**Background**

A consumer brand for pool care wants a cordless robotic pool cleaner, made for it under contract. Its buyers own private pools of about 30 m² and up to 2 m deep. They want floor, walls and waterline cleaned without a cable in the water. It sells in the middle of the market, so cost matters, but leaks and returns cost more. Volume is 20,000 a year.

The maker builds household and garden appliances. It has moulding, metalworking, a toolroom, electronics and final assembly, and the usual suppliers of castings, rubber, textiles, motors and batteries.

**Goals**

- Clean floor, walls and waterline at 10 m/min or more.
- Run 90 minutes on a charge at a rated 64 W.
- Hold at least 2 litres of dirt and stop grains of 0.2 mm.
- Let the owner empty the dirt without tools, and change worn scrubbing parts with a screwdriver.
- Sink upright when let go, and drain when lifted out.
- Take its settings from a phone at the poolside, and never run on dry land.

**Constraints**

- At most 460 mm wide, 420 mm long and 290 mm high.
- At most 6.5 kg dry.
- Lifted by hand or with a pole's hook while full of water: a pull of 120 N.
- IP68, for work under 2 m of water (0.2 bar).
- Chlorinated or salted water, sand, and summers in full sun.
- Battery below 100 Wh, so that the robot ships under the simpler transport rules.

---

**What the water does to the load cases**

Three states matter. On the wall the robot must press itself on and carry its own weight in water. At the bottom, 0.2 bar bears on anything dry inside. At the edge somebody lifts it full, with 120 N. The first case rules the layout: the robot should be only slightly heavier than water. I aim at 3 N and let everything flood except one sealed box.

The box holds battery, board and all three motors. Separate cans would each need a lid seal and sealed leads. With one box, three shafts, two cables and four small screws under sealing washers go through a wall. Its lid covers about 229 × 87 mm, so 2 m of water pushes it down with 400 N (20,000 mm² × 0.02 N/mm²). The twelve screws therefore only have to squeeze the 3 mm cord into its 2.3 mm groove, 23 %.

Where does the filter go? Stacked on the box, a 152 mm basket on a 120 mm box, 12 mm off the floor, makes 284 mm before there is any room for the pump. That breaks the height limit, so the basket stands behind the box and the scrubbing roller lies in front.

**Pressing on and pulling up**

A propeller suits a large flow at low pressure. Mine is 65 mm across with 32 mm pitch, at 3,000 rpm on a 45 W motor. Without slip it would move 5.1 l/s (1.6 m/s through 3,190 mm²). With 30 % slip I count on 3.6 l/s. Through the 60 mm outlet that gives 4.6 N of thrust (ρQ²/A). Suction under the belly may add 4 N, still to be tested. To hold 3 N on a wall the treads then need a friction of 0.35. A pack at 9 V turns the pump at only about 2,250 rpm, which leaves 56 % of both forces and asks for 0.62. Soft TPE tyres and rings of wet PVA foam on the roller are there for that.

The pump leaves 19 W of the rated 64 W for two drives, which deliver about 2 W each, and for the controls. I use one 37 mm gear motor a side and steer by speed difference. A motor per wheel would add two motors of 166 g and two shaft seals. Instead a 28-tooth pinion sits midway between the wheels and turns a 70-tooth ring on each, 98 mm away. The motor runs free at 100 rpm on 12 V. The board sets its voltage by the current it draws, to hold about 52 rpm; the 2.5:1 step then gives 21 rpm and 11 m/min on 170 mm tyres. Without that step the robot would run at 28 m/min with less than half the pull.

A roller motor would need a seal as well, so each front wheel carries a second, internal ring of 63 teeth that drives a 17-tooth gear on its half of the roller. The roller turns 3.7 times as fast as the wheel, the same way round. Its rim runs at 0.50 m/s against 0.19 m/s at the tyre, and that slip does the scrubbing. If scrubbing takes 0.2 N m at each half, it costs 0.74 of the 1.15 N m at the wheels. The remaining 0.41 N m gives 4.8 N a side, 9.6 N in all, against 3 N of weight.

On a wall each motor thus has to give 0.35 N m ((0.74 N m + 1.5 N × 0.085 m) / 2.5). One that runs free at 66 rpm and stalls at 1.2 N m would slow the robot to about 9 m/min there at 11.1 V. Mine is of the same size but stalls at 1.8 N m. Even from a nearly empty pack at 9 V (3 V a cell) it can turn at 56 rpm under that load (100 × 9/12 − 100 × 0.35/1.8). Held at 52 rpm it takes about 0.7 A at 8.6 V, so the pair draws 12 W of the 19 W.

The board limits each motor to 2 A, or 1.2 N m. At stall the pinion's tooth force then reaches 43 N if one wheel takes it all (1.2 N m / 28 mm). That must not bend the motor shaft against its lip seal. The pinion therefore runs in its own acetal bush and floats with 0.4 mm of play on a hexagonal hub of sintered stainless steel. Gears and bushes run wet, and the guards are notched below so that sand falls out.

**Keeping the suction behind the filter**

Water enters through a 150 × 25 mm slot, 12 mm above the floor, at about 0.95 m/s. It lifts a silicone flap, passes the basket's 180 micron mesh and reaches the propeller. The windows come to 420 cm², eleven times the slot.

The outer panels have to open and cannot seal well. So the frame's deck is the roof of the suction chamber. It closes round the propeller's guide ring with 0.4 mm of clearance, and the basket's flange seats in it. A foam gasket, squeezed from 3 to 2 mm, seals basket to slot. The hatch only covers the basket and holds it down. In the tail, two doors are sucked shut in use and fall open in air, which drains the robot.

**Floating upright, lifted full**

Two foam floats of about 0.16 litre each lie high under the console and the front cover. A 160 g steel plate lies under the battery. I estimate that they put the centre of buoyancy 9 mm above the centre of mass.

Fingers or a hook go under a ledge at the front of the console, 81 mm ahead of the pump axis. The console's screws lie 36 mm ahead of that axis and 18 mm behind it, so the pull tips it. The front pair takes 120 × 99/54 = 220 N, or 110 N each, and the rear pair is pressed down. Deep ribs and ties lead this to the screws. In single ties I estimate up to 35 MPa, which is close to what ASA bears. Each tie therefore has a twin beside it: that halves the stress to about 18 MPa, in reserve for a jerk on the pole and years of sun. The twins stay clear of the floats and cost them no room.

**Making and servicing it**

At 20,000 robots, and so 80,000 wheels, steel moulds pay. Body and panels are ASA for the sun, gears and wheels acetal, the basket PP. Walls are mostly 2 mm with 1° of draft, and slides form the side bosses. Motor brackets, battery strap and ballast are stamped. Motors, seals, connectors, switch, socket and the pack of twelve 18650 cells are bought.

Motors, battery and lid go together first, and the box is tested with air. It is screwed into the tub, then guards and pinions follow. The top is built aside. Its two leads plug into the lid and have enough slack to lift the top off again. Inside, leads have loops so that the lid can lie beside the box. Roller and wheels come last.

The owner opens the hatch and lifts the basket out. For a new foam ring the front wheels, roller gears and centre support come off: six screws.

**Against the brief**

- Speed: met by my sum, 11 m/min against 10 on floor and wall, even from a nearly empty pack if the treads grip. The sum rests on the scrubbing torque assumed above, so it is to be tested.
- Floor, walls and waterline: to be tested. Only about 1 N of the robot's weight rests on the front, and on very slippery tile the wheels may spin at the wall's foot. The pump motor must be wound to hold 3,000 rpm at 9 V, and weight moved forward.
- 90 minutes: not shown; a new pack just reaches it on paper. Its 2.2 Ah cells give 4 × 2.2 Ah × 11.1 V = 97.7 Wh, which at 64 W lasts 91 minutes; cells of 2.15 Ah would stop at 89. The shipping limit leaves hardly any room for more. That is so little to spare that a new pack must still be run down at 64 W and timed. If it falls short, cells of 2.25 Ah (99.9 Wh) are the most that the limit allows. An old pack lasts less, and whether it may is for the buyer to say.
- Battery below 100 Wh: met, 97.7 Wh.
- Dirt: met, about 2.2 litres inside the basket against 2, of which the flap's swing takes 0.1. The 180 micron mesh stops 0.2 mm grains; leakage past the gasket is to be tested.
- Emptying without tools: met. Scrubbing parts with a screwdriver: met, but slow.
- Sinking upright: to be tested. I expect it to go down wheels first but about 17° nose up. One per cent of error in displacement shifts the weight in water by some 0.5 N, so the ballast may need trimming. Weight moved forward would level it too.
- Draining: to be tested; each door uncovers an opening of 90 × 23 mm.
- Phone and dry land: provided for by Bluetooth, which works only above water, and by two electrodes in the lid that tell the controller to cut the drives. To be tested.
- Size: met, 415 wide, 373 long, 248 high on its tyres (limits 460, 420 and 290). The free roller reaches 10 mm lower, which makes 258 until the weight folds it.
- Mass: met. I specify 5 kg; adding up the pieces gives nearer 5.7 kg, still below 6.5 kg, but the specification must be corrected.
- 120 N lift: to be tested, with the console's ties as the weak spot.
- IP68 at 2 m: to be tested, above all the shaft seals after sand. If the drives' single seals leak, they need a second one, as on the pump.
- Chlorine, salt and sun: to be tested. Wear of the acetal gears is my main doubt. Chlorine attacks acetal as well, so their life must be worked out, and another plastic chosen if it is too short.
- Cost: not costed. Pieces, moulds and assembly must be priced before release.

design.py (build123d, millimetres) builds the pieces and their assembly, and ends with product, the parts list, where each made piece names the folder of its shop programs. Part 1 of 4:

FILE: design.py
"""Cordless robotic pool cleaner. x runs across it, the roller end faces -y, the pieces' origin lies between the wheels, level with their treads."""
import math
from functools import cache

from build123d import *


def tan(degrees):
    return math.tan(math.radians(degrees))


def polar(r, degrees):
    return r * math.cos(math.radians(degrees)), r * math.sin(math.radians(degrees))


# Mouldings and their screws
WALL = 2
WALL_R, ROOT_R = WALL / 2, WALL / 4  # inside corners between walls, and at the roots of ribs and bosses
DRAFT = 1  # walls, degrees
RIB_DRAFT = 0.65  # ribs, bosses, bores and seats
SHUT_DRAFT = 4  # where one half of a mould shuts on the other
GATE_ROOM = 0.8  # between a gate's vestige and the next piece
GAP = 0.4  # between neighbouring mouldings
TIGHT_GAP = 0.1  # between tub and frame, which shut in the pump's suction
BOSS_D, PILOT_D, CLEAR_D = 7, 2.8, 3.9  # for 3.5 mm thread-forming screws
SMALL_BOSS_D, SMALL_PILOT_D, SMALL_CLEAR_D = 6, 2.3, 3.2  # for 2.9 mm ones
M3_CLEAR_D = 3.4
TOWER_D, TOWER_DRAFT, TOWER_CUP = 14, 1.2, 1.5  # hollow screw towers
SIDES = (-1, 1)

# Gear train
MODULE, PRESSURE_ANGLE, BACKLASH, GEAR_W = 2, 20, 0.4, 8
PINION_TEETH, WHEEL_TEETH, RING_TEETH, ROLLER_TEETH = 28, 70, 63, 17
FINAL_RATIO = WHEEL_TEETH / PINION_TEETH
SPINDLE_D, SPINDLE_BORE, HEX_AF, DRIVE_HUB_AF, DRIVE_HUB_L, DRIVE_HUB_TIGHT = 16, 11, 10, 9.5, 9.6, 0.03
COUPLING_PLAY, COUPLING_FLOAT, SHOULDER_D, SHOULDER_L, SHOULDER_THREAD = 0.4, 0.5, 4, 4, 5  # the pinion floats on its hub, and follows its own bush
SIDE_GAP = 1.5  # from the wheel's web to the gears and the guard

# Axes
TYRE_R = 85
AXLE_Z = TYRE_R
AXLE_Y = MODULE * (PINION_TEETH + WHEEL_TEETH) / 2
ROLLER_REACH = MODULE * (RING_TEETH - ROLLER_TEETH) / 2
ROLLER_Z = 51  # the soft fins and foam rings are drawn free: they reach 7.5 and 10 mm below the tyres, and fold over on the floor
ROLLER_DIP = math.degrees(math.asin((AXLE_Z - ROLLER_Z) / ROLLER_REACH))
ROLLER_Y = -AXLE_Y - polar(ROLLER_REACH, ROLLER_DIP)[0]

# Wheels, measured outward from the web
WEB_X, WEB_T, FLANGE_R, TYRE_STOP_W, TYRE_STOP_ARC = 172, 2, 81.5, 4, 26
RIM_R, RIM_IN, RIM_W, BEAD, BEAD_AT = 80.2, 78.2, 30, 0.75, 17
HUB_D, HUB_L, HUB_IN, SPOKES, SPOKE_T, SPOKE_H, SPOKE_END_H = 19, 23, 5, 6, 1.4, 18, 12
TYRE_FROM, TYRE_TO, TYRE_LIP_R, TYRE_STRETCH = 2.2, 35.5, 75, 1
TREAD_RIBS, TREAD_H, TREAD_FOOT, TREAD_TOP = 60, 2.5, 6.8, 2.6
KEY_W, KEY_H = 10, 3
COVER_R, COVER_T, COVER_CROWN, COVER_GROOVE_R, KEYHOLE_R, HOOK_W, COVER_SEAT_R = 76.6, 1.8, 2, 66, 27, 15.5, 24
HOOK_ROOT = RIM_W - COVER_T - 1.5
RIPPLE_RS, RIPPLE_W = (33, 39, 45), 32
COVER_TURNS = {(-1, -1): -48, (-1, 1): -140, (1, -1): 200, (1, 1): 250}  # by side and axle
AXLE_D, AXLE_HEAD_D, AXLE_HEAD_T, AXLE_TAP, AXLE_KNURL = 10, 14, 2, 11, (1, 9)
BUSH_D, BUSH_L, BUSH_FLANGE_D, BUSH_FLANGE_T, RUN_PLAY, WHEEL_PLAY, END_PLAY = 14, 9, 18, 1.5, 0.25, 0.2, 0.2
GEAR_BUSH_D, GEAR_BUSH_L, GEAR_BUSH_FLANGE_D, PRESS = 20, 12, 24, 0.06
GEAR_X = WEB_X - GEAR_W - SIDE_GAP
AXLE_END = WEB_X + HUB_L + BUSH_FLANGE_T + END_PLAY

# Gear guards
GUARD_X, GUARD_R, GUARD_DRAFT, GUARD_T, GUARD_WAIST = 141.5, 74.5, 4.5, 1.8, 32
GUARD_END = WEB_X - SIDE_GAP
GUARD_SEAT_X, GUARD_PILOT_D, GUARD_PILOT_X = 154, 20, 144  # a collar of the tub centres the guard on the pinion's axis
GUARD_SCREWS = [(s * y, z) for s in SIDES for y, z in ((50, 52), (52, 124), (122, 140))]  # y, z
GEAR_SEATS = [(0, 0), (ROLLER_Y, ROLLER_Z - AXLE_Z), (-ROLLER_Y, ROLLER_Z - AXLE_Z)]  # one guard serves both sides
GEAR_SEAT_X = GEAR_X - 0.4 - BUSH_FLANGE_T
PINION_COVER_W, PINION_COVER_H, PINION_COVER_T = 50, 82, 1.5
PINION_COVER_SCREWS = [(0, s * 37) for s in SIDES]

# Roller, measured outward from the centre plane
FIN_R, FIN_ROWS, FIN_ROOT_T, FIN_TIP_T, TAB_L, SLIT_W, SLIT_R, SLIT_DRAFT, FIN_FROM, FIN_END_X, HORN_R = 58.5, 28, 1.1, 0.7, 25, 1.2, 43, 2, 4, 135, 60
MAT_T, CORE_R, CORE_T, CORE_KEYS, CORE_KEY_W, CORE_KEY_L = 1.2, 37, 2.4, 4, 8, 5
DISC_R, DISC_X, CORE_FROM, CORE_TO = 44, 1.9, 4.7, 131
ROLLER_HUB_R, ROLLER_HUB_X, SPIGOT_L = 42, 139, 8
HUB_COLLAR_X, HEX_L = GUARD_X - 0.5, 12
ROLLER_SCREW_X = HUB_COLLAR_X + 2.5
CORE_MID = (CORE_FROM + CORE_TO) / 2
CORE_LEAN = (CORE_MID - CORE_FROM) * tan(RIB_DRAFT)
CORE_MOUTH = CORE_R - CORE_T + CORE_LEAN
SPIGOT_IN, CORE_CHAMFER = CORE_MOUTH + PRESS / 2 - 1.8, ROOT_R + 0.1
FOAM_R, FOAM_T, FOAM_STRETCH, FOAM_FROM, FOAM_W = 61, 5, 1, 69, 60  # as soaked: the tube is cut and packed wet
STANCE = FOAM_R - ROLLER_Z  # as drawn the free roller just touches the floor; the robot's weight then folds it, and sets the tyres down by this much
MAT_FROM, MAT_TO, FIN_PITCH = CORE_FROM + 0.2, CORE_TO - 0.2, 360 / FIN_ROWS
STUD_PITCH, STUD_W, STUD_L, STUD_LIP, STUD_HEAD_T, SPLIT_W, SPLIT_SWAY = 25, 2, 10, 1, 1.2, 0.8, 3.1  # the sleeve's two ends button on studs of the core
STUDS = [CORE_MID + STUD_PITCH * k for k in range(-2, 3)]
FLOOD_WINDOWS, FLOOD_W, FLOOD_L, FLOOD_HOLE_D = [CORE_MID + 38 * k for k in (-1, 0, 1)], 26, 28, 5  # the roller fills and drains at once
FLOOD_ROWS = [s * FIN_ROWS // 4 + k for s in SIDES for k in (-1, 0, 1)]  # gaps between fins, counted from the one opposite the split
END_WINDOWS, HUB_WINDOW_D, HUB_WINDOW_R, DISC_WINDOW_D, DISC_WINDOW_R = 6, 14, 19, 17, 21
JOURNAL_D, JOURNAL_L, BLADE_T, BLADE_W, SUPPORT_FOOT_T, SUPPORT_FOOT_W, SUPPORT_LUG_L = 14, 12, 3, 30, 3, 30, 12  # centre support
SUPPORT_SCREWS = [(s * 9.5, 117.6) for s in SIDES]  # x, z; driven from the front, between brow and fins

# Tub
FLOOR_Z, TUB_X, BROW_Z, BROW_X, BROW_CORNER = 12, 138, 122, 170, 28
TAIL_R = AXLE_Z - FLOOR_Z
ARCH_R = FOAM_R + 3
ARCH_Z = BROW_Z - ARCH_R
BROW_TAB_X, BROW_TAB_Y, BROW_TAB_W, BROW_TAB_H, BROW_RIB_APART, BROW_RIB_H = 116, -148, 18, 9, 26, 7
FLUTE_X, FLUTE_Z, FLUTE_W = 134.3, 150, 11  # screw channels that a driver reaches past the roller
TOP_SCREWS = [(s * FLUTE_X, y) for s in SIDES for y in (-80, AXLE_Y)]
INTAKE_Y, INTAKE_L, INTAKE_W, INTAKE_CORNER, COLLAR_Z, COLLAR_LAND, COLLAR_GASKET_T = 89, 150, 25, 5, 48, 4, 3
DOOR_X, DOOR_W, DOOR_ARC, DOOR_T, DOOR_SWING, DOOR_RIB_PITCH = 67, 100, (19, 48), 2, 45, 16
DOOR_PIN_Y, DOOR_PIN_Z, KNUCKLE_X, KNUCKLE_R, KNUCKLE_W = 175.5, 70, 40, 5.2, 9
DOOR_PINS = [s * DOOR_X + t * KNUCKLE_X for s in SIDES for t in SIDES]
HEEL_R, HEEL_ANGLE = 7.6, 131.5 - DOOR_SWING  # the heel meets the tail at the end of the swing
PIN_D, PIN_L, LUG_T, LUG_MOUTH, PIN_STOP_T = 3, 20, 3, 2.5, 1.4
TAIL_ROLLER_XS, TAIL_ROLLER_Y, TAIL_ROLLER_Z, TAIL_ROLLER_D, TAIL_ROLLER_W = (-82, 0, 82), 135, 16.2, 9, 10

# Frame and shell. An outline is (half width, half length, fullness of its corners, y of its middle).
DECK_Z, DECK_R, RIM_H, FRAME_T = 186, 420, 6.5, 2.1
FRAME_ROWS = [(84, (175, 171, 1.0, 0)), (120, (172, 168.5, 0.98, 0)), (150, (166, 165.6, 0.835, 0)), (190, (165.2, 164.8, 0.825, 0))]
SHELL_FOOT, CREASE, SEAM = (165.5, 165, 0.825, 0), (139.5, 150, 0.74, 0), (133, 144, 0.74, 0)
FIELD, OVAL = (117, 131, 0.62, 0), (104, 59, 0.67, -19)
TOP_Z, TOP_R, FIELD_Z, FIELD_R, FIELD_BANK, SKIRT_BULGE = 247, 215, 248, 234, 4, 3
HINGE_Y, HINGE_Z, PIVOT_D, PIVOT_X, HATCH_SWING = 9, 243, 5, 95, 125  # 13 degrees past the hatch's balance
SADDLE_X, SADDLE_T, SADDLE_FROM, COLLAR_D, NOTCH_L = 101, 2.8, -50, 8, 10
ARM_X, ARM_T, ARM_L, ARM_DROP, ARM_TIP_R, ARM_DEPTH, ARM_TAIL = 105.4, 3, 38, 3, 2.5, 21, 58  # the hatch's stop arms
ARM_TOP = HINGE_Z - ARM_DROP + ARM_TIP_R
STOP_Y = HINGE_Y + polar(ARM_L, HATCH_SWING + 180)[0] + polar(ARM_DROP, HATCH_SWING - 90)[0] + ARM_TIP_R
STOP_Z = HINGE_Z + polar(ARM_L, HATCH_SWING + 180)[1] + polar(ARM_DROP, HATCH_SWING - 90)[1]
HANDLE_W, HANDLE_FROM, HANDLE_TO, HANDLE_Z, HANDLE_BOW_R = 130, -75.4, -44, 199, 700
LEDGE_W, LEDGE_TO, LEDGE_Z, LEDGE_RISE, LEDGE_T = 112, -94, 221, 2, 2.4  # the fingers or a pole's hook get under this ledge
LEDGE_HAUNCH_R, LEDGE_RUNOUT = 12, 3  # round haunches carry its ends, and its upright runs on past them
OUTLET_R, GRILLE_Z, GRILLE_H, GRILLE_RING_R, GRILLE_SCREW_X, GRILLE_EAR_T, VENT_X = 30, 238, 4.5, 17, 42, 2.8, 84
BUTTON_Y, BUTTON_L, BUTTON_W, BUTTON_Z, BUTTON_TILT, BUTTON_TRAVEL = -115.5, 32, 11, 221, 14, 1.5
SLEEVE_Z, SWITCH_Z, PLUNGER_D, PLUNGER_H, BRIDGE_X, BUTTON_FOOT = 205, 196, 3.5, 8, 20, -2
NOSE_Z, NOSE_D, NOSE_LUG_Y, NOSE_LUG_Z, NOSE_L, NOSE_FLOOR, PANEL_HOLE_D = 171, 20, -146, 185, 11, 2, 12.3
TAB_TOP, TAB_TIP, RECESS_FOOT = (53, 165.25, 154.5), (36, 168, 117), (26, 98)  # half width, y, z
TAB_T, CATCH_Z, CATCH_PLAY, CHANNEL_X, CHANNEL_Y, BARB, LATCH_BEND = 2, 128, 0.15, 25, 154, 2, 6
TAB_LEAN = (TAB_TIP[1] - TAB_TOP[1]) / (TAB_TOP[2] - TAB_TIP[2])
CATCH_Y = TAB_TOP[1] + TAB_LEAN * (TAB_TOP[2] - CATCH_Z) - TAB_T - GAP
CONSOLE_EDGE, CONSOLE_RIB_XS, CONSOLE_RIB_Z, CONSOLE_RIB_T = 8, (50, 61), 233, 1.4  # ribs
CONSOLE_RIB_FROM, CONSOLE_RIB_FOOT, CONSOLE_RIB_DRAFT, TIE_APART = HANDLE_TO - 8, 220, 0.5, 3.4  # they deepen toward the handle recess, and the outer ones meet its corners
HOOD_X, HOOD_Y, HOOD_Z, HOOD_CORNER, HOOD_COLLAR_Z, TONGUE_T, TONGUE_H = 52.2, 41.5, 202.8, 14, 210, 1.4, 4  # the deck is the suction chamber's roof
FLOAT_X, FLOAT_Y, FLOAT_W, FLOAT_FROM, FLOAT_TO, FLOAT_TOP, FLOAT_SLOT_W, FLOAT_TOWERS = 102.5, -36, 67, -72, -8, 239, 15, 43
COVER_SCREWS = [(s * x, y, z) for s in SIDES for x, y, z in ((FLOAT_X + FLOAT_TOWERS / 2, FLOAT_Y, 229), (70, -133, 183))]
CONSOLE_SCREWS = [(s * x, y, 230) for s in SIDES for x, y in ((FLOAT_X - FLOAT_TOWERS / 2, FLOAT_Y), (68, 18))]

# Sealed motor unit
BOX_X, BOX_FRONT, BOX_REAR, BOX_CORNER, BOX_T = 113, -58, 26, 13, 3
BOX_R = BOX_T / 2  # inside corners of box and lid
BOX_Z, WING_Z, WELL_X, JOINT_Z, MOUNT_Z = 17.5, 59, 45, 116, 47
BOX_FLANGE, BOX_FLANGE_T, LID_FLANGE_T, LID_Z = 12, 4.2, 3.5, 137
CORD_D, GROOVE_W, GROOVE_H, GROOVE_OUT = 3, 3.9, 2.3, 0.6
BOX_Y = (BOX_FRONT + BOX_REAR) / 2
BOX_GROWTH = (JOINT_Z - BOX_Z) * tan(DRAFT)
SCREW_OUT = BOX_GROWTH + 7.5
LID_SCREWS = [(x, y) for x in (-112, -56, 0, 56, 112) for y in (BOX_FRONT - SCREW_OUT, BOX_REAR + SCREW_OUT)] + [(s * (BOX_X + SCREW_OUT), BOX_Y - 3) for s in SIDES]
BOX_MOUNTS = [(s * 100, y) for s in SIDES for y in (-44, 4)]
SEAL_D, SEAL_W, SEAL_BOSS_D, SEAL_END_X, SHAFT_D, SHAFT_FLAT = 16, 7, 21, 124, 6, 5.5  # rotary shaft seal 6 x 16 x 7
SEAL_X = SEAL_END_X - SEAL_W - 0.3
DRIVE_X, DRIVE_D, DRIVE_OFF, DRIVE_PCD, DRIVE_BOSS_D, DRIVE_BOSS_H = 106.5, 37, 7, 31, 12, 6  # 37 mm gear motor, six M3 on 31
DRIVE_GEARS, DRIVE_CAN_D, DRIVE_CAN_L, DRIVE_SHAFT_L, FLAT_L = 24, 34.5, 31, 28.5, 10
BRACKET_T, BRACKET_Z, BRACKET_W, BRACKET_FOOT, BRACKET_SCREW_X, BRACKET_SCREW_Y = 1.5, 63.5, 38, 20, 92, 23
BRACKET_RISE, BRACKET_TOP, BRACKET_NECK = AXLE_Z - BRACKET_Z, 19, 7
BRACKET_SCREWS = [(s * BRACKET_SCREW_X, -DRIVE_OFF + t * BRACKET_SCREW_Y) for s in SIDES for t in SIDES]
DRIVE_HOLES = [polar(DRIVE_PCD / 2, a) for a in (60, 120, 240, 300)]
SHAFT_END_X = DRIVE_X + DRIVE_SHAFT_L
PINION_SEAT_X = SHAFT_END_X + SHOULDER_L
CELL_D, CELL_L, CELL_COLUMNS, CELL_LAYERS, PROTECTION_T, PAD_T, PAD_SQUEEZE = 18.5, 67, 4, 3, 5, 2, 0.6  # sleeved 18650 cells; the pack lifts out between the motors
PACK_L = CELL_COLUMNS * CELL_D + PROTECTION_T
BALLAST_L, BALLAST_W, BALLAST_T = PACK_L - 0.4, 65, 4  # steel plate under the pack: with the floats it rights the robot and leaves it 3 N heavy in water
PACK_Z = BOX_Z + BOX_T + BALLAST_T + PAD_T - PAD_SQUEEZE
PACK_TOP = PACK_Z + CELL_LAYERS * CELL_D
STRAP_Y, STRAP_Z, STRAP_T, STRAP_W, STRAP_SCREW_X = -35, PACK_TOP + PAD_T - PAD_SQUEEZE, 1.5, 20, 48
STRAP_L, PAD_L, PAD_W = 2 * STRAP_SCREW_X + 12, 74, 62
STRAP_SCREWS = [(s * STRAP_SCREW_X, STRAP_Y) for s in SIDES]
PUMP_Z, PUMP_D, PUMP_L, PUMP_BOSS_D, PUMP_SCREW_X, PUMP_SHAFT_L = 178, 42, 66, 15, 16, 36
PUMP_SEAL_Z, PUMP_SHAFT_END = PUMP_Z + 5, PUMP_Z + PUMP_SHAFT_L
SEAL_TOP = PUMP_SEAL_Z + 2 * SEAL_W + 0.4
PUMP_SCREWS = [(0, s * PUMP_SCREW_X) for s in SIDES]
PROPELLER_R, PROPELLER_PITCH, PROPELLER_BLADES, BLADE_SPAN, PROPELLER_Z, PROPELLER_HUB_D = 32.5, 32, 3, 92, 209.6, 13
BLADE_RISE = PROPELLER_PITCH * BLADE_SPAN / 360
DUCT_Z, DUCT_TOP, DUCT_FLANGE_R, DUCT_LEG_R, DUCT_LEG_Z = 198, GRILLE_Z - GRILLE_H - 0.5, 38.5, 43.5, LID_Z + 12
DUCT_LEGS = [polar(DUCT_LEG_R, angle) for angle in (30, 150, 210, 330)]
LID_SOCKETS, LID_SOCKET_HOLE_D = [(-64, -14), (-94, -14)], 10.2  # M8 circular connectors: the switch's, the charger's
ELECTRODES = [(-62, -44), (-92, -44)]
BOARD_X, BOARD_Y, BOARD_Z, BOARD_L, BOARD_W, BOARD_T, BOARD_CORNER = 68, -16, 124, 78, 72, 1.6, 4
BOARD_HOLES = [(s * 34, t * 31) for s in SIDES for t in SIDES]
BOARD_SCREWS = [(BOARD_X + x, BOARD_Y + y) for x, y in BOARD_HOLES]
PLUGS = {"J1": (-24, 29), "J2": (4.5, 31), "J3": (14, 31), "J4": (25, 31), "J5": (-32, 8), "J6": (-17, -21), "J7": (-29, -23), "J8": (2, 24)}

# Bought parts
SHAFT_TAP, SHAFT_IN, DRIVE_TAP, PUMP_TAP = 7, 6, 4.5, 5
M8_GASKET_T, M8_SEAT_Z = 1, LID_Z + 0.8  # the flat gasket under the socket's flange is squeezed by a fifth
M8_FACE, M8_TAIL, M8_CUPS, M8_DEEP, M8_NUT_T, M8_REACH, M8_PLUG_D, M8_PLUG_L, CABLE_D = 3, 12, 3, 7, 2.5, 6.5, 10, 30, 4.5
SWITCH_L, SOCKET_L, SOCKET_NOSE_D, SOCKET_NOSE_L, SOCKET_FLANGE_T = 14, 11, 9, 7, 1.5
WASHER_D, WASHER_T, TAG_T = 9, 1, 0.3

# Filter. A section is (z, half width, front y, rear y).
BASKET_FOOT, BASKET_SEAT, BASKET_CORNER, BASKET_T = (20, 108, 57, 121), (148, 114, 51, 139), 12, 1.6
BASKET_FLANGE, BASKET_RIM_Z, WELL_PLAY, WELL_DRAFT, CHIMNEY_FLARE = 4, 172, 0.5, 1.5, 10
CHIMNEY_Z, FLAP_T, FLAP_L, FLAP_W, FLAP_HOLE_D, PEG_D, PEG_HEAD_D, PEG_HEAD_T = COLLAR_Z + COLLAR_GASKET_T - 1 + BASKET_T, 1, INTAKE_L + 8, 40, 3, 2.9, 5.4, 1.2
FLAP_PEGS = [(x, INTAKE_Y - 15) for x in (-60, 0, 60)]
FLAP_RIBS, FLAP_RIB_PITCH, FLAP_RIB_T, FLAP_RIB_H, FLAP_RIB_FROM, FLAP_RIB_TO = 10, 15, 2, 5, -10, 18  # from the intake's middle
MESH_T, MESH_H, MESH_L, END_MESH_L, MESH_LAP, WINDOWS = 0.5, 112, 190, 40, 4, 4
GRIP_Z, GRIP_L, GRIP_W, COVER_VENT_D = 200, 96, 14, 4
CLIP_Z, CLIP_W, CLIP_OUT, CLASP_W, CLASP_T, CLASP_TAB, CLASP_BEND = 156, 14, 1.1, 28, 1.3, 6.5, 6  # the cover's two clasps, and the barbs that they hook under
CLASP_X, CLASP_KNEE = BASKET_SEAT[1] + 0.5, CLIP_Z - 3
BASKET_Y = (BASKET_SEAT[2] + BASKET_SEAT[3]) / 2


def profile(*points, on=Plane.XY):
    """A flat face through points; a third value rounds that corner."""
    face = Face(Wire.make_polygon([p[:2] for p in points]))
    for p in points:
        if len(p) > 2:
            face = face.fillet_2d(p[2], [face.vertices().sort_by_distance((*p[:2], 0))[0]])
    return on * face


def rectangle(x0, x1, y0, y1, z, r=0):
    return profile(*[(x, y, r) if r else (x, y) for x, y in ((x0, y0), (x1, y0), (x1, y1), (x0, y1))], on=Plane.XY.offset(z))


def slab(x0, x1, y0, y1, z0, z1, r=0, draft=RIB_DRAFT):
    """A block that has these sizes at z0 and narrows toward z1 by its draft."""
    d = abs(z1 - z0) * tan(draft)
    return Solid.make_loft([rectangle(x0, x1, y0, y1, z0, r).outer_wire(), rectangle(x0 + d, x1 - d, y0 + d, y1 - d, z1, r and r - d).outer_wire()], ruled=True)


def turned(*points):
    """The solid of revolution of a profile (r, z) about z."""
    return Solid.revolve(profile(*points, on=Plane.XZ), 360, Axis.Z)


def post(d, z0, z1, draft=RIB_DRAFT):
    """A round boss or core pin that has the diameter d at z0 and narrows toward z1."""
    return turned((0, z0), (d / 2, z0), (d / 2 - abs(z1 - z0) * tan(draft), z1), (0, z1))


def bore(d, z0, z1):
    return post(d, z0, z1, 0)


def pilot(d, z0, z1):
    """The hole for a thread-forming screw that enters at z0."""
    return post(d + 0.1, z0, z1)


def across(y, z, r, x0=-300, x1=300):
    """A cylinder along x."""
    return Solid.make_cylinder(r, x1 - x0, Plane((x0, y, z), x_dir=(0, 0, -1), z_dir=(1, 0, 0)))


def side(s, x=0, y=0, z=0, turn=0):
    """A place on the left or right: its z points outward and its y up."""
    return Location(Plane((s * x, y, z), x_dir=(0, s, 0), z_dir=(s, 0, 0))) * Rot(0, 0, turn)


def sharp_edges(shape, where=lambda p: True, inside=True):
    """The shape's sharp inside corners, or its outside ones, whose middles pass the test."""
    faces, found = {}, []
    for face in shape.faces():
        for edge in face.edges():
            faces.setdefault(edge, []).append(face)
    for edge, pair in faces.items():
        if len(pair) == 2 and where(middle := edge @ 0.5):
            first, second = (face.normal_at(middle) for face in pair)
            if first.get_angle(second) > 40 and (first.cross(second).dot(edge % 0.5) < 0) == inside:
                found.append(edge)
    return found


def gear_face(teeth, z, turn=0, addendum=1, dedendum=1.25, thinning=BACKLASH / 2):
    """Involute teeth, the first centred at the angle turn. With the depths swapped and a negative thinning it is the room inside a ring gear."""
    pitch = MODULE * teeth / 2
    base, tip, root = pitch * math.cos(math.radians(PRESSURE_ANGLE)), pitch + addendum * MODULE, pitch - dedendum * MODULE
    involute = lambda r: math.tan(a := math.acos(min(base / r, 1))) - a
    half = lambda r: math.degrees((math.pi * MODULE / 2 - thinning) / (2 * pitch) + involute(pitch) - involute(r))
    start = max(root, base)
    flank, edges = (start, (start + tip) / 2, tip), []
    for k in range(teeth):
        middle = turn + 360 * k / teeth
        rise, fall = ([(*polar(r, middle + s * half(r)), z) for r in flank] for s in SIDES)
        feet = [(*polar(root, middle + a), z) for a in (-half(start), half(start), 360 / teeth - half(start))]
        edges += [Edge.make_three_point_arc(*rise), Edge.make_line(rise[2], fall[2]), Edge.make_three_point_arc(*fall[::-1]), Edge.make_line(feet[1], feet[2])]
        if start > root:
            edges += [Edge.make_line(feet[0], rise[0]), Edge.make_line(fall[0], feet[1])]
    return Face(Wire(edges))


# ---- Shell: lofted through rings that run round the robot


def arc_z(apex, radius, y, inset=0):
    """Height at y of an arc along the robot, or of the one that lies inset below it."""
    return apex - radius + math.sqrt((radius - inset) ** 2 - y * y)


def under(apex, radius, inset=0):
    """All that lies below such an arc."""
    return across(0, apex - radius, radius - inset)


def plan(outline, inset=0):
    """Points round a smooth outline, from its +x side."""
    a, b, k, y0 = outline[0] - inset, outline[1] - inset, *outline[2:]
    poles = [(a, 0), (a, k * b), (k * a, b), (0, b), (-k * a, b), (-a, k * b)]
    poles += [(-x, -y) for x, y in poles]
    points = []
    for i in range(36):
        t = i % 3 / 3
        weights = ((1 - t) ** 3, 3 * t**3 - 6 * t * t + 4, -3 * t**3 + 3 * t * t + 3 * t + 1, t**3)
        points.append(sum((Vector(*poles[(i // 3 + j - 1) % 12]) * (w / 6) for j, w in enumerate(weights)), Vector(0, y0)))
    return points


def lift(points, *level):
    """The points raised to a height, or on to an arc (apex, radius, inset)."""
    return [Vector(p.X, p.Y, arc_z(level[0], level[1], p.Y, level[2]) if len(level) > 1 else level[0]) for p in points]


def blend(first, second, share):
    return [p + (q - p) * share for p, q in zip(first, second)]


def ring(points):
    """A smooth closed curve through the points, in four quarters."""
    count = len(points)
    way = lambda i: (8 * (points[(i + 1) % count] - points[i - 1]) - points[(i + 2) % count] + points[i - 2]) / 12
    quarter = count // 4
    return Wire([Edge.make_spline([points[(i + k) % count] for k in range(quarter + 1)], [way(i), way(i + quarter - count)], parameters=list(range(quarter + 1)), scale=False) for i in range(0, count, quarter)])


def skin(spans):
    """The faces lofted through each span of rings."""
    return [face for span in spans for face in Shell.make_loft([ring(points) for points in span]).faces()]


def sewn(faces):
    solid = Solid(Shell(faces)).fix()
    return solid if solid.volume > 0 else Solid(solid.wrapped.Reversed())


def shell_spans(inset):
    """Rings from the shell's foot up to the console: skirt, crease, panel seam, panel, bank and raised field."""
    top, field = (TOP_Z, TOP_R, inset), (FIELD_Z, FIELD_R, inset)
    foot, crease = lift(plan(SHELL_FOOT, 1.05 * inset), DECK_Z, DECK_R, -GAP), lift(plan(CREASE, 0.7 * inset), *top)
    belly = [p + Vector(p.X, p.Y).normalized() * SKIRT_BULGE for p in blend(foot, crease, 0.5)]
    bank = [lift(plan(FIELD, 0.4 * inset), *top), lift(plan(FIELD, FIELD_BANK + 0.4 * inset), *field)]
    oval = lift(plan(OVAL, -GAP), *field)
    raised = [bank[1], *(lift(blend(bank[1], oval, share), *field) for share in (1 / 3, 2 / 3)), oval]
    shoulder, brim = blend(belly, crease, 0.86 + 0.02 * inset), lift(plan(CREASE, 3.5 + 0.3 * inset), *top)
    skirt = [[foot, belly, shoulder], [shoulder, blend(blend(shoulder, brim, 0.5), crease, 0.5), brim]]
    if inset:
        return [*skirt, [brim, lift(blend(brim, bank[0], 0.5), *top), bank[0]], bank, raised]
    edge = lift(plan(SEAM, -0.6), *top)
    groove = [edge, [Vector(p.X, p.Y, q.Z - 0.45) for p, q in zip(plan(SEAM, 0.3), edge)], lift(plan(SEAM, 0.5), *top)]
    return [*skirt, [brim, groove[0]], groove[:2], groove[1:], [groove[2], lift(blend(groove[2], bank[0], 0.5), *top), bank[0]], bank, raised]


@cache
def shell():
    """Front cover and hatch in one, before they are parted."""
    outer, inner = shell_spans(0), shell_spans(WALL)
    return sewn(skin([*outer, *inner, [outer[0][0], inner[0][0]], [outer[-1][-1], inner[-1][-1]]]))


def prism(outline, inset, z0, z1, draft=DRAFT):
    """An outline at z0 that narrows toward z1."""
    return Solid.make_loft([ring(lift(plan(outline, inset), z0)), ring(lift(plan(outline, inset + abs(z1 - z0) * tan(draft)), z1))], ruled=True)


def roof_bosses(screws, apex, radius):
    """Screw bosses that hang from an arched top."""
    for x, y, z in screws:
        add((Pos(x, y) * post(BOSS_D, z, apex, -RIB_DRAFT)) & under(apex, radius, WALL / 2))
        add((Pos(x, y) * pilot(PILOT_D, z, apex)) & under(apex, radius, WALL + 0.4), mode=Mode.SUBTRACT)


def button_prism(grow, z0, z1, draft=DRAFT):
    """The button's outline, larger by grow at z0."""
    x, y = BUTTON_L / 2 + grow, BUTTON_W / 2 + grow
    return slab(-x, x, -y, y, z0, z1, y - 1, draft)


def nose_place(y=NOSE_LUG_Y):
    """On the axis of the charging socket, z pointing forward."""
    return Pos(0, y, NOSE_Z) * Rot(90, 0, 0)


def behind_cover():
    return Solid.extrude(profile((0.4, 140), (-1, 252), (200, 252), (200, 140), on=Plane.YZ.offset(-200)), (400, 0, 0))


def before_hatch():
    """All before the hatch's edge, whose lower corners are eased to swing over the deck."""
    return Solid.extrude(profile((HINGE_Y, 140), (HINGE_Y, DECK_Z), (0.4, DECK_Z + 1.4), (1.2, 252), (-200, 252), (-200, 140), on=Plane.YZ.offset(-200)), (400, 0, 0))


def rib(outline, x0, x1, top, draft):
    """A rib with this outline (y, z) that lies between x0 and x1 at the height top; below, a positive draft thins it and a negative one thickens it."""
    return Solid.extrude(profile(*outline, on=Plane.YZ.offset(x0 - 2)), (x1 - x0 + 4, 0, 0)) & slab(x0, x1, -200, 200, top, min(p[1] for p in outline) - 1, draft=draft)


def stop_arm(s):
    """Reaches forward under the front cover, and swings down against the frame's stop wall"""
    tip, root = (HINGE_Y - ARM_L, HINGE_Z - ARM_DROP), HINGE_Z - ARM_DEPTH
    x0, x1 = sorted((s * ARM_X, s * (ARM_X + ARM_T)))
    outline = [(tip[0], ARM_TOP), (tip[0], tip[1] - ARM_TIP_R + 0.2), (HINGE_Y - 6, root, 15), (HINGE_Y + 14, root, 15), (ARM_TAIL - 0.1, arc_z(FIELD_Z, FIELD_R, ARM_TAIL, 2 * WALL)), (ARM_TAIL, FIELD_Z), (1.6, FIELD_Z), (1.4, ARM_TOP)]
    return (rib(outline, x0, x1, FIELD_Z, RIB_DRAFT) & under(FIELD_Z, FIELD_R, WALL / 2)) + (across(*tip, ARM_TIP_R) & slab(x0, x1, -200, 200, FIELD_Z, root - 1))


@cache
def make_front_cover():
    crown = arc_z(FIELD_Z, FIELD_R, BUTTON_Y)
    dish = Plane((0, BUTTON_Y + 1, arc_z(FIELD_Z, FIELD_R, BUTTON_Y + 1)), x_dir=(1, 0, 0), z_dir=(0, BUTTON_Y + 1, crown - FIELD_Z + FIELD_R))
    with BuildPart() as cover:
        add(shell())
        add(behind_cover(), mode=Mode.SUBTRACT)
        roof_bosses(COVER_SCREWS, TOP_Z, TOP_R)
        add((Pos(0, BUTTON_Y) * button_prism(2, SLEEVE_Z, TOP_Z, -RIB_DRAFT)) & under(FIELD_Z, FIELD_R, WALL / 2))  # guide of the button
        fillet(sharp_edges(cover.part, lambda p: abs(p.X) < BUTTON_L and abs(p.Y - BUTTON_Y) < BUTTON_W), ROOT_R)
        with BuildSketch(dish.offset(0.6)):
            Ellipse(20, 12)
        with BuildSketch(dish.offset(-0.9)):
            Ellipse(17.5, 9)
        loft(mode=Mode.SUBTRACT)
        add(Pos(0, BUTTON_Y) * button_prism(GAP, SLEEVE_Z - 1, 230), mode=Mode.SUBTRACT)
        add(nose_place() * post(NOSE_D + GAP, -3, 25, -DRAFT), mode=Mode.SUBTRACT)
    return cover.part


def tab_y(z):
    """The outer face of the hatch's tab."""
    return TAB_TOP[1] + TAB_LEAN * (TAB_TOP[2] - z)


def tab_prism(depth, out):
    """The tab's outline, from depth behind its outer face to out before it."""
    face = profile((-TAB_TOP[0], TAB_TOP[2]), (-TAB_TIP[0], TAB_TIP[2], 8), (TAB_TIP[0], TAB_TIP[2], 8), (TAB_TOP[0], TAB_TOP[2]), on=Plane.XZ)
    return Solid.extrude(face, (0, 300, 0)) & Solid.extrude(profile(*[(tab_y(z) + d, z) for z, d in ((100, -depth), (100, out), (170, out), (170, -depth))], on=Plane.YZ.offset(-80)), (160, 0, 0))


@cache
def make_hatch():
    root, collar = CATCH_Z - CATCH_PLAY, SADDLE_X + SADDLE_T + GAP
    arms = [slab(*sorted((s * (ARM_X - 1), s * (ARM_X + ARM_T + 1))), HINGE_Y - ARM_L - ARM_TIP_R - 1, HINGE_Y, HINGE_Z, HINGE_Z - ARM_DEPTH - 1, draft=0) for s in SIDES]
    with BuildPart() as hatch:
        add([shell(), *[stop_arm(s) for s in SIDES]])
        with Locations((-GRIP_L / 3, BASKET_Y), (GRIP_L / 3, BASKET_Y)):  # ribs that press the basket on to its seat
            add(slab(-0.5, 0.5, -9, 9, GRIP_Z + TIGHT_GAP, TOP_Z, draft=-RIB_DRAFT) & (Pos(0, -BASKET_Y) * under(FIELD_Z, FIELD_R, WALL / 2)))
        fillet(sharp_edges(hatch.part, lambda p: abs(p.X) < ARM_X + ARM_T + 1 and p.Z > arc_z(FIELD_Z, FIELD_R, p.Y, WALL + GAP) and 0 < p.Y < BASKET_Y + 10), ROOT_R)
        add(before_hatch() - arms, mode=Mode.SUBTRACT)
        add(prism(OVAL, -1.1, 238, 252, 0), mode=Mode.SUBTRACT)  # room to swing past the console
        add(slab(-ARM_X, ARM_X, -5, HINGE_Y + NOTCH_L, 238, 252, draft=0), mode=Mode.SUBTRACT)
        for s in SIDES:
            with Locations(side(s, 0, HINGE_Y, HINGE_Z)):  # pivot and its collar
                add(turned((0, PIVOT_X), (PIVOT_D / 2 - 0.5, PIVOT_X), (PIVOT_D / 2, PIVOT_X + 0.5), (PIVOT_D / 2, collar, ROOT_R), (COLLAR_D / 2, collar), (COLLAR_D / 2, ARM_X + 1), (0, ARM_X + 1)))
        add(tab_prism(TAB_T, 0))
        extrude(profile((tab_y(root) - 1.5, root), (CATCH_Y - BARB, root), (CATCH_Y - BARB, root - 1), (tab_y(root - 8) - 1.5, root - 8), on=Plane.YZ), amount=CHANNEL_X - 6, both=True)  # barb
        fillet(sharp_edges(hatch.part, lambda p: abs(p.Z - root) < 0.1), ROOT_R)
    return hatch.part


def handle_outline(grow, z):
    """The handle recess at the height z; its front follows the console's edge."""
    grow -= (250 - z) * tan(2)
    with BuildSketch(mode=Mode.PRIVATE) as outline:
        with Locations((0, HANDLE_TO + grow)):
            Rectangle(HANDLE_W + 2 * grow, 50, align=(Align.CENTER, Align.MAX))
        with Locations((0, HANDLE_FROM + HANDLE_BOW_R)):
            Circle(HANDLE_BOW_R + grow, mode=Mode.INTERSECT)
        fillet(outline.vertices(), 7 + grow)
    return Pos(0, 0, z) * outline.face().outer_wire()


@cache
def handle_pocket(grow):
    pocket = Solid.make_loft([handle_outline(grow, z) for z in (250, HANDLE_Z - grow)], ruled=True)
    return pocket.fillet(WALL_R + grow, pocket.faces().sort_by(Axis.Z)[0].edges())


def finger_room():
    """Below the ledge the recess has no front wall. The window's edges lean, for the mould to shut on"""
    back = Solid.make_loft([handle_outline((z - LEDGE_Z) * tan(SHUT_DRAFT) - 0.1, z) for z in (LEDGE_Z + 1, HANDLE_Z - 12)], ruled=True)
    window = slab(-LEDGE_W / 2, LEDGE_W / 2, LEDGE_TO - 5, HANDLE_TO - 15, LEDGE_Z, HANDLE_Z - 10, draft=-SHUT_DRAFT)
    return window.fillet(LEDGE_HAUNCH_R, window.edges().filter_by(Axis.Y).group_by(Axis.Z)[-1]) - back


def handle_ledge():
    """Reaches forward under the front cover, rising toward its tip so that the fingers stay under it"""
    back, wall, tip, top = HANDLE_FROM + 6, OVAL[3] - OVAL[1], LEDGE_Z + LEDGE_RISE, FIELD_Z - CONSOLE_EDGE
    flange = [(back, LEDGE_Z), (wall - 2, LEDGE_Z), (LEDGE_TO, tip, 1), (LEDGE_TO, tip + LEDGE_T), (wall - 2, LEDGE_Z + LEDGE_T), (back, LEDGE_Z + LEDGE_T)]
    width = slab(-LEDGE_W / 2, LEDGE_W / 2, LEDGE_TO - 2, back, LEDGE_Z, top)
    ribs = [slab(x - 0.8, x + 0.8, LEDGE_TO + 2, back, tip + 0.2, top) & under(FIELD_Z, FIELD_R, WALL + 0.2) for x in range(-48, 49, 16)]
    upright = prism(OVAL, -0.1, LEDGE_Z, top) & slab(-LEDGE_W / 2 - LEDGE_RUNOUT, LEDGE_W / 2 + LEDGE_RUNOUT, LEDGE_TO, back, LEDGE_Z, top) & under(FIELD_Z, FIELD_R, CONSOLE_EDGE - 1)
    ledge = (Solid.extrude(profile(*flange, on=Plane.YZ.offset(-LEDGE_W)), (2 * LEDGE_W, 0, 0)) & width).fuse(upright, *ribs) - handle_pocket(WALL / 4)
    return ledge.fillet(ROOT_R, sharp_edges(ledge, lambda p: p.Z < tip + LEDGE_T + 1 and p.Y < HANDLE_FROM))


def console_tie(x, y, aside=0):
    """Ties a screw's boss to the ribs. Its twin lies aside, away from the robot's middle"""
    half, middle = CONSOLE_RIB_T / 2, y + math.copysign(aside, y)
    gusset = Pos(x, y) * post(TOWER_D, arc_z(FIELD_Z, FIELD_R, y, CONSOLE_EDGE - GAP), CONSOLE_RIB_Z, 45)  # at the boss, clear of the float
    return slab(*sorted((x, math.copysign(CONSOLE_RIB_XS[0], x))), middle - half, middle + half, FIELD_Z, CONSOLE_RIB_Z) - (under(FIELD_Z, FIELD_R, CONSOLE_EDGE) - gusset)


def console_ribs():
    """Lead the pull on the handle back to the four screws"""
    half, rear, last = CONSOLE_RIB_T / 2, OVAL[3] + OVAL[1], max(y for x, y, z in CONSOLE_SCREWS)
    outline = [(CONSOLE_RIB_FROM, FIELD_Z), (CONSOLE_RIB_FROM, CONSOLE_RIB_FOOT), (last, CONSOLE_RIB_Z), (rear, FIELD_Z - CONSOLE_EDGE), (rear, FIELD_Z)]
    ribs = [rib(outline, s * x - half, s * x + half, FIELD_Z, CONSOLE_RIB_DRAFT) for s in SIDES for x in CONSOLE_RIB_XS]
    for x, y, z in CONSOLE_SCREWS:
        ribs.append(console_tie(x, y))
    return [one & console_room(WALL / 2, CONSOLE_RIB_FOOT) for one in ribs]


def outlet(grow):
    return post(2 * (OUTLET_R + grow), 250, GRILLE_Z, DRAFT)


@cache
def console_room(inset, foot=225):
    return (prism(OVAL, inset, foot, 252) & under(FIELD_Z, FIELD_R, inset)) - handle_pocket(inset) - outlet(inset)


def hinge_notches():
    """Room for the hatch's bearings. The console's top stays above them and keeps the pivots down"""
    return [slab(*sorted((s * (PIVOT_X - 1), s * 120)), HINGE_Y - 12, HINGE_Y + NOTCH_L, FIELD_Z, 230, draft=-SHUT_DRAFT) & under(FIELD_Z, FIELD_R, WALL) for s in SIDES]


@cache
def make_console():
    with BuildPart() as console:
        add(slab(-120, 120, -90, 50, 200, 252) - under(FIELD_Z, FIELD_R, CONSOLE_EDGE))
        add([handle_pocket(WALL), outlet(WALL)])
        add(under(FIELD_Z, FIELD_R), mode=Mode.INTERSECT)
        add([handle_pocket(0), outlet(0)], mode=Mode.SUBTRACT)
        crown = max(console.faces().filter_by(GeomType.CYLINDER), key=lambda f: f.center().Z + f.area / 1000)
        fillet([edge for wire in crown.inner_wires() for edge in wire.edges()], 3)
        add(prism(OVAL, -0.6, 190, 252), mode=Mode.INTERSECT)
        add(console_room(WALL), mode=Mode.SUBTRACT)
        fillet(sharp_edges(console.part), WALL_R)
        add(finger_room(), mode=Mode.SUBTRACT)
        add(console_ribs())
        fillet(sharp_edges(console.part, lambda p: p.Y > CONSOLE_RIB_FROM), ROOT_R)
        add([console_tie(x, y, TIE_APART) & console_room(WALL / 2, CONSOLE_RIB_FOOT) for x, y, z in CONSOLE_SCREWS])  # the ties' twins
        add(handle_ledge())
        roof_bosses(CONSOLE_SCREWS, FIELD_Z, FIELD_R)
        with Locations(*[(s * GRILLE_SCREW_X, 0) for s in SIDES]):
            add(post(SMALL_BOSS_D, GRILLE_Z, FIELD_Z - 1, -RIB_DRAFT))
            add(pilot(SMALL_PILOT_D, GRILLE_Z, FIELD_Z - WALL - 0.1), mode=Mode.SUBTRACT)
        with Locations(*[(s * VENT_X, 0) for s in SIDES]):  # trapped air escapes here
            add(bore(3.5, 240, 250), mode=Mode.SUBTRACT)
        add(hinge_notches(), mode=Mode.SUBTRACT)
    return console.part


@cache
def make_outlet_grille():
    """z = 0 is the face that lies against the console."""
    with BuildPart() as grille:
        add(turned((OUTLET_R - 0.5, 0), (OUTLET_R + 4, 0), (OUTLET_R + 4, -WALL), (OUTLET_R + 2.2, -WALL), (OUTLET_R + 2, -GRILLE_H), (OUTLET_R - 0.3, -GRILLE_H)))
        add(turned((GRILLE_RING_R - 1.5, 0), (GRILLE_RING_R + 1.3, 0), (GRILLE_RING_R + 1, -GRILLE_H), (GRILLE_RING_R - 1.2, -GRILLE_H)))
        with PolarLocations(0, 2, 0, 180):
            add(slab(-OUTLET_R - 1, OUTLET_R + 1, -1.1, 1.1, 0, -GRILLE_H, draft=3))
        with PolarLocations(0, 2):
            add(slab(OUTLET_R + 1, GRILLE_SCREW_X + 5, -5, 5, 0, -GRILLE_EAR_T, 3, DRAFT))
        with PolarLocations(GRILLE_SCREW_X, 2):
            add(bore(SMALL_CLEAR_D, 0, -GRILLE_EAR_T), mode=Mode.SUBTRACT)
    return grille.part


@cache
def make_button():
    """z = 0 is the lower end of its guide."""
    top, stem = Plane((0, 0, BUTTON_Z - SLEEVE_Z), x_dir=(1, 0, 0), z_dir=(0, -tan(BUTTON_TILT), 1)), SWITCH_Z + PLUNGER_H - SLEEVE_Z
    with BuildPart() as button:
        add(button_prism(0.15, BUTTON_FOOT, 25))
        split(bisect_by=top, keep=Keep.BOTTOM)
        fillet(button.faces().sort_by(Axis.Z)[-1].edges(), 1.5)
        add(button_prism(1.8, BUTTON_FOOT, -0.5))  # keeps it under the guide
        add(button_prism(-1.7, BUTTON_FOOT, 25).split(top.offset(-2), Keep.BOTTOM), mode=Mode.SUBTRACT)
        add([post(PLUNGER_D + 2.4, stem - 4, stem, -DRAFT), slab(-3.1, 3.1, -4.2, 4.2, BUTTON_FOOT, 25, draft=-DRAFT).split(top.offset(-1), Keep.BOTTOM)])  # socket for the switch's plunger
        add([bore(PLUNGER_D + 0.4, stem - 4, stem), post(PLUNGER_D - 1.4, stem, BUTTON_Z - SLEEVE_Z - 2.4)], mode=Mode.SUBTRACT)
    return button.part

@cache
def make_nose_cup():
    r = NOSE_D / 2
    with BuildPart() as cup:
        add(turned((PANEL_HOLE_D / 2, 0), (r, 0), (r - 0.2, NOSE_L), (r - 1.5, NOSE_L), (r - 1.8, NOSE_FLOOR), (PANEL_HOLE_D / 2, NOSE_FLOOR)))
    return cup.part


@cache
def make_socket_cap():
    """z = 0 is the face of the socket's flange."""
    r = SOCKET_NOSE_D / 2 - 0.3
    with BuildPart() as cap:
        add(turned((r, 0), (7.2, 0), (7.2, 2), (6, 3), (5.8, 9.5, 1.2), (0, 9.5), (0, SOCKET_NOSE_L + 0.3), (r, SOCKET_NOSE_L + 0.3)))
        add(slab(-4.5, 4.5, -1, 1, 9, 13, 0.8, 2))  # pull tab
    return cap.part


# ---- Frame and tub


def frame_loft(inset):
    return Solid.make_loft([ring(lift(plan(outline, inset), z)) for z, outline in FRAME_ROWS], ruled=True)


@cache
def frame_body(inset):
    """Skirt and deck as a solid. From the inner face on, the corner between them is round."""
    body = (frame_loft(inset) & under(DECK_Z, DECK_R, inset)).solid()
    return body.fillet(WALL_R, sharp_edges(body, lambda p: p.Z > BROW_Z, inside=False)) if inset >= FRAME_T else body


def tail_recess(grow):
    """Room for the hatch's tab, and the finger pocket below it."""
    slope = (TAB_TOP[0] - TAB_TIP[0]) / (TAB_TOP[2] - TAB_TIP[2])
    half = lambda z: TAB_TIP[0] + 1 + slope * (z - TAB_TIP[2]) + 1.1 * grow
    low = RECESS_FOOT[1] - grow
    outline = Solid.extrude(profile((-half(170), 170), (-half(low), low), (half(low), low), (half(170), 170), on=Plane.XZ), (0, 200, 0))
    behind = Solid.extrude(profile(*[(tab_y(z) + d, z) for z, d in ((90, -TAB_T - GAP - grow), (90, 20), (175, 20), (175, -TAB_T - GAP - grow))], on=Plane.YZ.offset(-80)), (160, 0, 0))
    return (outline & behind) + slab(-CHANNEL_X - grow, CHANNEL_X + grow, CHANNEL_Y - grow, 185, low + 2, 170, 3 + grow, -DRAFT)


def basket_outline(grow, z0, z1, draft):
    """The basket's plan at its seat, larger by grow at z0."""
    _, half, front, rear = BASKET_SEAT
    return slab(-half - grow, half + grow, front - grow, rear + grow, z0, z1, BASKET_CORNER + grow, draft)


def basket_well(grow):
    """The basket hangs by its flange on this well's floor; a pocket at each end takes a clasp"""
    floor, x, y = BASKET_SEAT[0] - grow, CLASP_X + CLASP_TAB + 2 + grow, CLASP_W / 2 + 2 + grow
    return basket_outline(BASKET_FLANGE + WELL_PLAY + grow, floor, DECK_Z + 1, -WELL_DRAFT) + slab(-x, x, BASKET_Y - y, BASKET_Y + y, floor, DECK_Z + 1, 2 + grow, -WELL_DRAFT)


def hood_collar(grow):
    """Closes round the guide ring, with a flared mouth to find it"""
    r = PROPELLER_R + 1 + WALL + GAP + grow
    return [(r + 1.4, HOOD_Z - FRAME_T), (r + 0.25, HOOD_Z + 0.5), (r + 0.15, HOOD_COLLAR_Z)]


@cache
def frame_form(inset):
    """The frame as a solid, or the room inside it."""
    with BuildPart() as form:
        add(frame_body(inset))
        for x, y, z in COVER_SCREWS + CONSOLE_SCREWS:
            add(Pos(x, y) * post(TOWER_D - 2 * inset, z + TOWER_CUP - inset * (1 + TOWER_CUP / FRAME_T), 152, -TOWER_DRAFT))
        add(slab(inset - BRIDGE_X, BRIDGE_X - inset, BUTTON_Y - 13 + inset, BUTTON_Y + 13 - inset, SWITCH_Z - inset, 155, draft=-DRAFT))  # housings of switch and socket
        nose = slab(inset + 1 - BRIDGE_X, BRIDGE_X - 1 - inset, NOSE_LUG_Y - 5, BUTTON_Y, NOSE_LUG_Z - inset, 150, draft=-DRAFT)
        add(nose.split(Plane.XZ.offset(-NOSE_LUG_Y - inset), Keep.BOTTOM))
        add(slab(inset - HOOD_X, HOOD_X - inset, inset - HOOD_Y, HOOD_Y - inset, HOOD_Z - inset, 170, HOOD_CORNER - inset, -DRAFT))
        add([tail_recess(inset), basket_well(inset)], mode=Mode.SUBTRACT)
    return form.part


@cache
def frame_trim():
    """What is cut from the frame's skirt: below brow and tail, round the guards and along the sides."""
    with BuildPart() as trim:
        extrude(profile((-250, 0), (250, 0), (250, AXLE_Z + TIGHT_GAP), (0, AXLE_Z + TIGHT_GAP), (0, BROW_Z), (-250, BROW_Z), on=Plane.YZ), amount=250, both=True)
        with BuildSketch(Plane.YZ.offset(GUARD_X - GAP), Plane.YZ.offset(-250)):
            with Locations((0, DECK_Z - DECK_R)):
                Circle(DECK_R - RIM_H)
            Polygon((-146, 50), (146, 50), (146, 100), (134, 200), (-134, 200), (-146, 100), align=None, mode=Mode.INTERSECT)
            with Locations((-AXLE_Y, AXLE_Z), (AXLE_Y, AXLE_Z)):
                Circle(GUARD_R + 2.5)
            Polygon((AXLE_Y, 50), (250, 50), (250, BROW_Z - WALL), (AXLE_Y, BROW_Z - WALL), align=None)  # the rear arch ends blunt, not in a feather edge
        extrude(amount=250 - GUARD_X + GAP)
        corners, top = [(s * BROW_X, BROW_Z, BROW_CORNER) for s in SIDES], BROW_Z + BROW_CORNER + 0.5  # the brow's ends sweep up into the guards
        extrude(profile((-250, 0), (-250, top), (-BROW_X, top), *corners, (BROW_X, top), (250, top), (250, 0), on=Plane.XZ.offset(AXLE_Y)), amount=100, dir=(0, -1, 0))
    return trim.part


def tongue(s):
    """Laps the inside of the tub's rim"""
    x = wall_x(DECK_Z, WALL) - TIGHT_GAP - 0.5
    strip = slab(*sorted((s * x, s * (x - TONGUE_T))), -160, 160, DECK_Z, 140, draft=0.2)
    return (strip & under(DECK_Z, DECK_R, WALL / 2) & frame_loft(FRAME_T / 2)) - under(DECK_Z, DECK_R, FRAME_T + TONGUE_H)


def hinge_post(s):
    """A rib with the hatch's bearing in its top, and across its end the wall that stops the hatch's arm"""
    top, foot, crest = HINGE_Z + 2, DECK_Z - 5, STOP_Z + 5
    outline = [(SADDLE_FROM, foot), (SADDLE_FROM + 0.2, DECK_Z), (HINGE_Y - 9, top - 6), (HINGE_Y - 8, top), (HINGE_Y + 7, top), (STOP_Y + 1, crest), (STOP_Y + 1, foot)]
    saddle = rib(outline, *sorted((s * SADDLE_X, s * (SADDLE_X + SADDLE_T))), top, -RIB_DRAFT)
    seat = Solid.extrude(profile((HINGE_Y, HINGE_Z - 9), (HINGE_Y + 20, top + 9), (HINGE_Y - 20, top + 9), on=Plane.YZ.offset(-120)), (240, 0, 0)) & slab(-120, 120, HINGE_Y - (PIVOT_D + GAP) / 2, HINGE_Y + (PIVOT_D + GAP) / 2, HINGE_Z, top + 1, draft=-5)
    lean = (crest - STOP_Z) * tan(RIB_DRAFT)
    wall = slab(-150, 150, STOP_Y + lean, STOP_Y + WALL, crest, foot, draft=-RIB_DRAFT)
    gable = Solid.extrude(profile(*[(s * x, z) for x, z in ((58, foot), (58.2, DECK_Z + 2), (SADDLE_X - 3, crest), (ARM_X + 7, crest), (TUB_X, DECK_Z + 8), (TUB_X + 0.3, foot))], on=Plane.XZ), (0, 60, 0))
    whole = (saddle - seat - across(HINGE_Y, HINGE_Z - 0.05, (PIVOT_D + GAP) / 2) + (wall & gable)) - under(DECK_Z, DECK_R, WALL / 2)
    return whole.fillet(ROOT_R, sharp_edges(whole, lambda p: p.Z < STOP_Z))


@cache
def make_frame():
    walls = lambda p: abs(p.Y) < CHANNEL_Y - 5 and (p.Z < STOP_Z or abs(abs(p.X) - SADDLE_X) > TOWER_D / 2)  # all but the tail and the hatch's bearings
    posts = Compound([hinge_post(s) for s in SIDES])
    with BuildPart() as frame:
        add(frame_form(0))
        add([frame_form(FRAME_T), frame_trim()], mode=Mode.SUBTRACT)
        add(posts)
        fillet(sharp_edges(frame.part, lambda p: DECK_Z - 15 < p.Z < DECK_Z + 1 and posts.distance_to(p) < 0.01), ROOT_R)
        fillet(sharp_edges(frame.part, lambda p: walls(p) and p.Z > BASKET_SEAT[0] + 1), WALL_R)
        add([tongue(s) for s in SIDES])
        add(basket_outline(WELL_PLAY, BASKET_SEAT[0] - FRAME_T, BASKET_SEAT[0], -2 * WELL_DRAFT), mode=Mode.SUBTRACT)
        add(turned(*hood_collar(0), *hood_collar(WALL)[::-1]))
        add(turned((0, HOOD_Z - FRAME_T), *hood_collar(0), (0, HOOD_COLLAR_Z)), mode=Mode.SUBTRACT)
        fillet(sharp_edges(frame.part, walls), ROOT_R)
        fillet(sharp_edges(frame.part, lambda p: 0 < p.Y < TAB_TOP[1] and abs(p.X) < TAB_TIP[0] + 6), ROOT_R)
        for x, y, z in COVER_SCREWS + CONSOLE_SCREWS:
            with Locations((x, y, z)):
                add([post(BOSS_D + GAP, 0, TOWER_CUP, -12), bore(CLEAR_D, 0, -WALL - 1)], mode=Mode.SUBTRACT)
        roof_bosses([(x, y, FLUTE_Z) for x, y in TOP_SCREWS], DECK_Z, DECK_R)
        with Locations((0, BUTTON_Y)):
            add(bore(PANEL_HOLE_D, SWITCH_Z - WALL - 1, SWITCH_Z), mode=Mode.SUBTRACT)
            with Locations((BRIDGE_X - 6, 0)):  # air vent
                add(bore(2.5, SWITCH_Z - WALL - 1, SWITCH_Z), mode=Mode.SUBTRACT)
        add(nose_place() * bore(PANEL_HOLE_D, 1, -4), mode=Mode.SUBTRACT)
        extrude(profile((CATCH_Y - 3.5, CATCH_Z), (CATCH_Y, CATCH_Z), (CATCH_Y - 0.2, CATCH_Z + 2.5), (CATCH_Y - 2, CATCH_Z + 5), (CATCH_Y - 3.4, CATCH_Z + 5), on=Plane.YZ), amount=CHANNEL_X + 1.5, both=True)  # catch bar
    return frame.part


@cache
def make_float():
    """Set over two screw towers, astride the hinge post, and shut in by the console, so that the robot sinks wheels first"""
    foot, top = arc_z(DECK_Z, DECK_R, FLOAT_FROM) - 1, FLOAT_TOP
    with BuildPart() as block:
        add(slab(-FLOAT_W / 2, FLOAT_W / 2, FLOAT_FROM, FLOAT_TO, foot, top, 4, DRAFT))
        add(under(FIELD_Z, FIELD_R, CONSOLE_EDGE + 0.2), mode=Mode.INTERSECT)
        add([under(DECK_Z, DECK_R), slab(-FLOAT_SLOT_W / 2, FLOAT_SLOT_W / 2, SADDLE_FROM - 2, 0, foot, top, 3, -DRAFT)], mode=Mode.SUBTRACT)
        with Locations(*[(s * FLOAT_TOWERS / 2, FLOAT_Y) for s in SIDES]):
            add([post(TOWER_D, top, foot, -TOWER_DRAFT), post(TOWER_D, arc_z(DECK_Z, DECK_R, FLOAT_Y) + 4, foot, -40)], mode=Mode.SUBTRACT)  # flared over the tower's root
    return block.part


def tail_point(r, degrees):
    """y and z of a point round the rear axle, so many degrees below it."""
    y, z = polar(r, -degrees)
    return AXLE_Y + y, AXLE_Z + z


def wall_x(z, inset=0):
    return TUB_X - inset + (z - FLOOR_Z) * tan(DRAFT)


@cache
def tub_form(inset):
    """The tub as a solid, or the room inside it."""
    floor, arch, tail = FLOOR_Z + inset, ARCH_R + inset, TAIL_R - inset
    knee = (ROLLER_Y + polar(arch, 3)[0], ARCH_Z + polar(arch, 3)[1])
    with BuildPart() as form:
        with BuildSketch(Plane.YZ) as section:
            with BuildLine():
                Polyline(knee, (knee[0] + (knee[1] - floor) * tan(3), floor), (AXLE_Y, floor))
                RadiusArc((AXLE_Y, floor), (AXLE_Y + tail, AXLE_Z), -tail)
                Polyline((AXLE_Y + tail, AXLE_Z), (AXLE_Y + tail, 200), (-180, 200), (-180, ARCH_Z + arch), (ROLLER_Y, ARCH_Z + arch))
                RadiusArc((ROLLER_Y, ARCH_Z + arch), knee, arch)
            make_face()
            fillet(section.vertices().sort_by_distance((knee[0], floor, 0))[0], 6 - inset)
        extrude(amount=150, both=True)
        extrude(profile(*[(s * wall_x(z, inset), z) for s, z in ((-1, 0), (1, 0), (1, 210), (-1, 210))], on=Plane.XZ), amount=200, both=True, mode=Mode.INTERSECT)
        for x, y in TOP_SCREWS:
            half, r = FLUTE_W / 2 + inset, 4 + inset
            add(Pos(x, y) * Rot(0, 0, 180 * (x < 0)) * slab(-half + 1, 20, -half, half, FLUTE_Z - WALL + inset, 0, r, -RIB_DRAFT), mode=Mode.SUBTRACT)
        with Locations(*BOX_MOUNTS):
            add(post(TOWER_D - 2 * (WALL - inset), MOUNT_Z - WALL + inset, 0, -TOWER_DRAFT), mode=Mode.SUBTRACT)
        with Locations((0, INTAKE_Y)):  # collar round the intake
            add(intake(COLLAR_LAND - WALL + inset, COLLAR_Z - WALL + inset, 0), mode=Mode.SUBTRACT)
    return form.part


def intake(grow, z0, z1, draft=DRAFT):
    """The intake slot, larger by grow at the collar's top, and widening downward."""
    grow += (COLLAR_Z - z0) * tan(draft)
    return slab(-INTAKE_L / 2 - grow, INTAKE_L / 2 + grow, -INTAKE_W / 2 - grow, INTAKE_W / 2 + grow, z0, z1, INTAKE_CORNER + grow, -draft if z1 < z0 else draft)
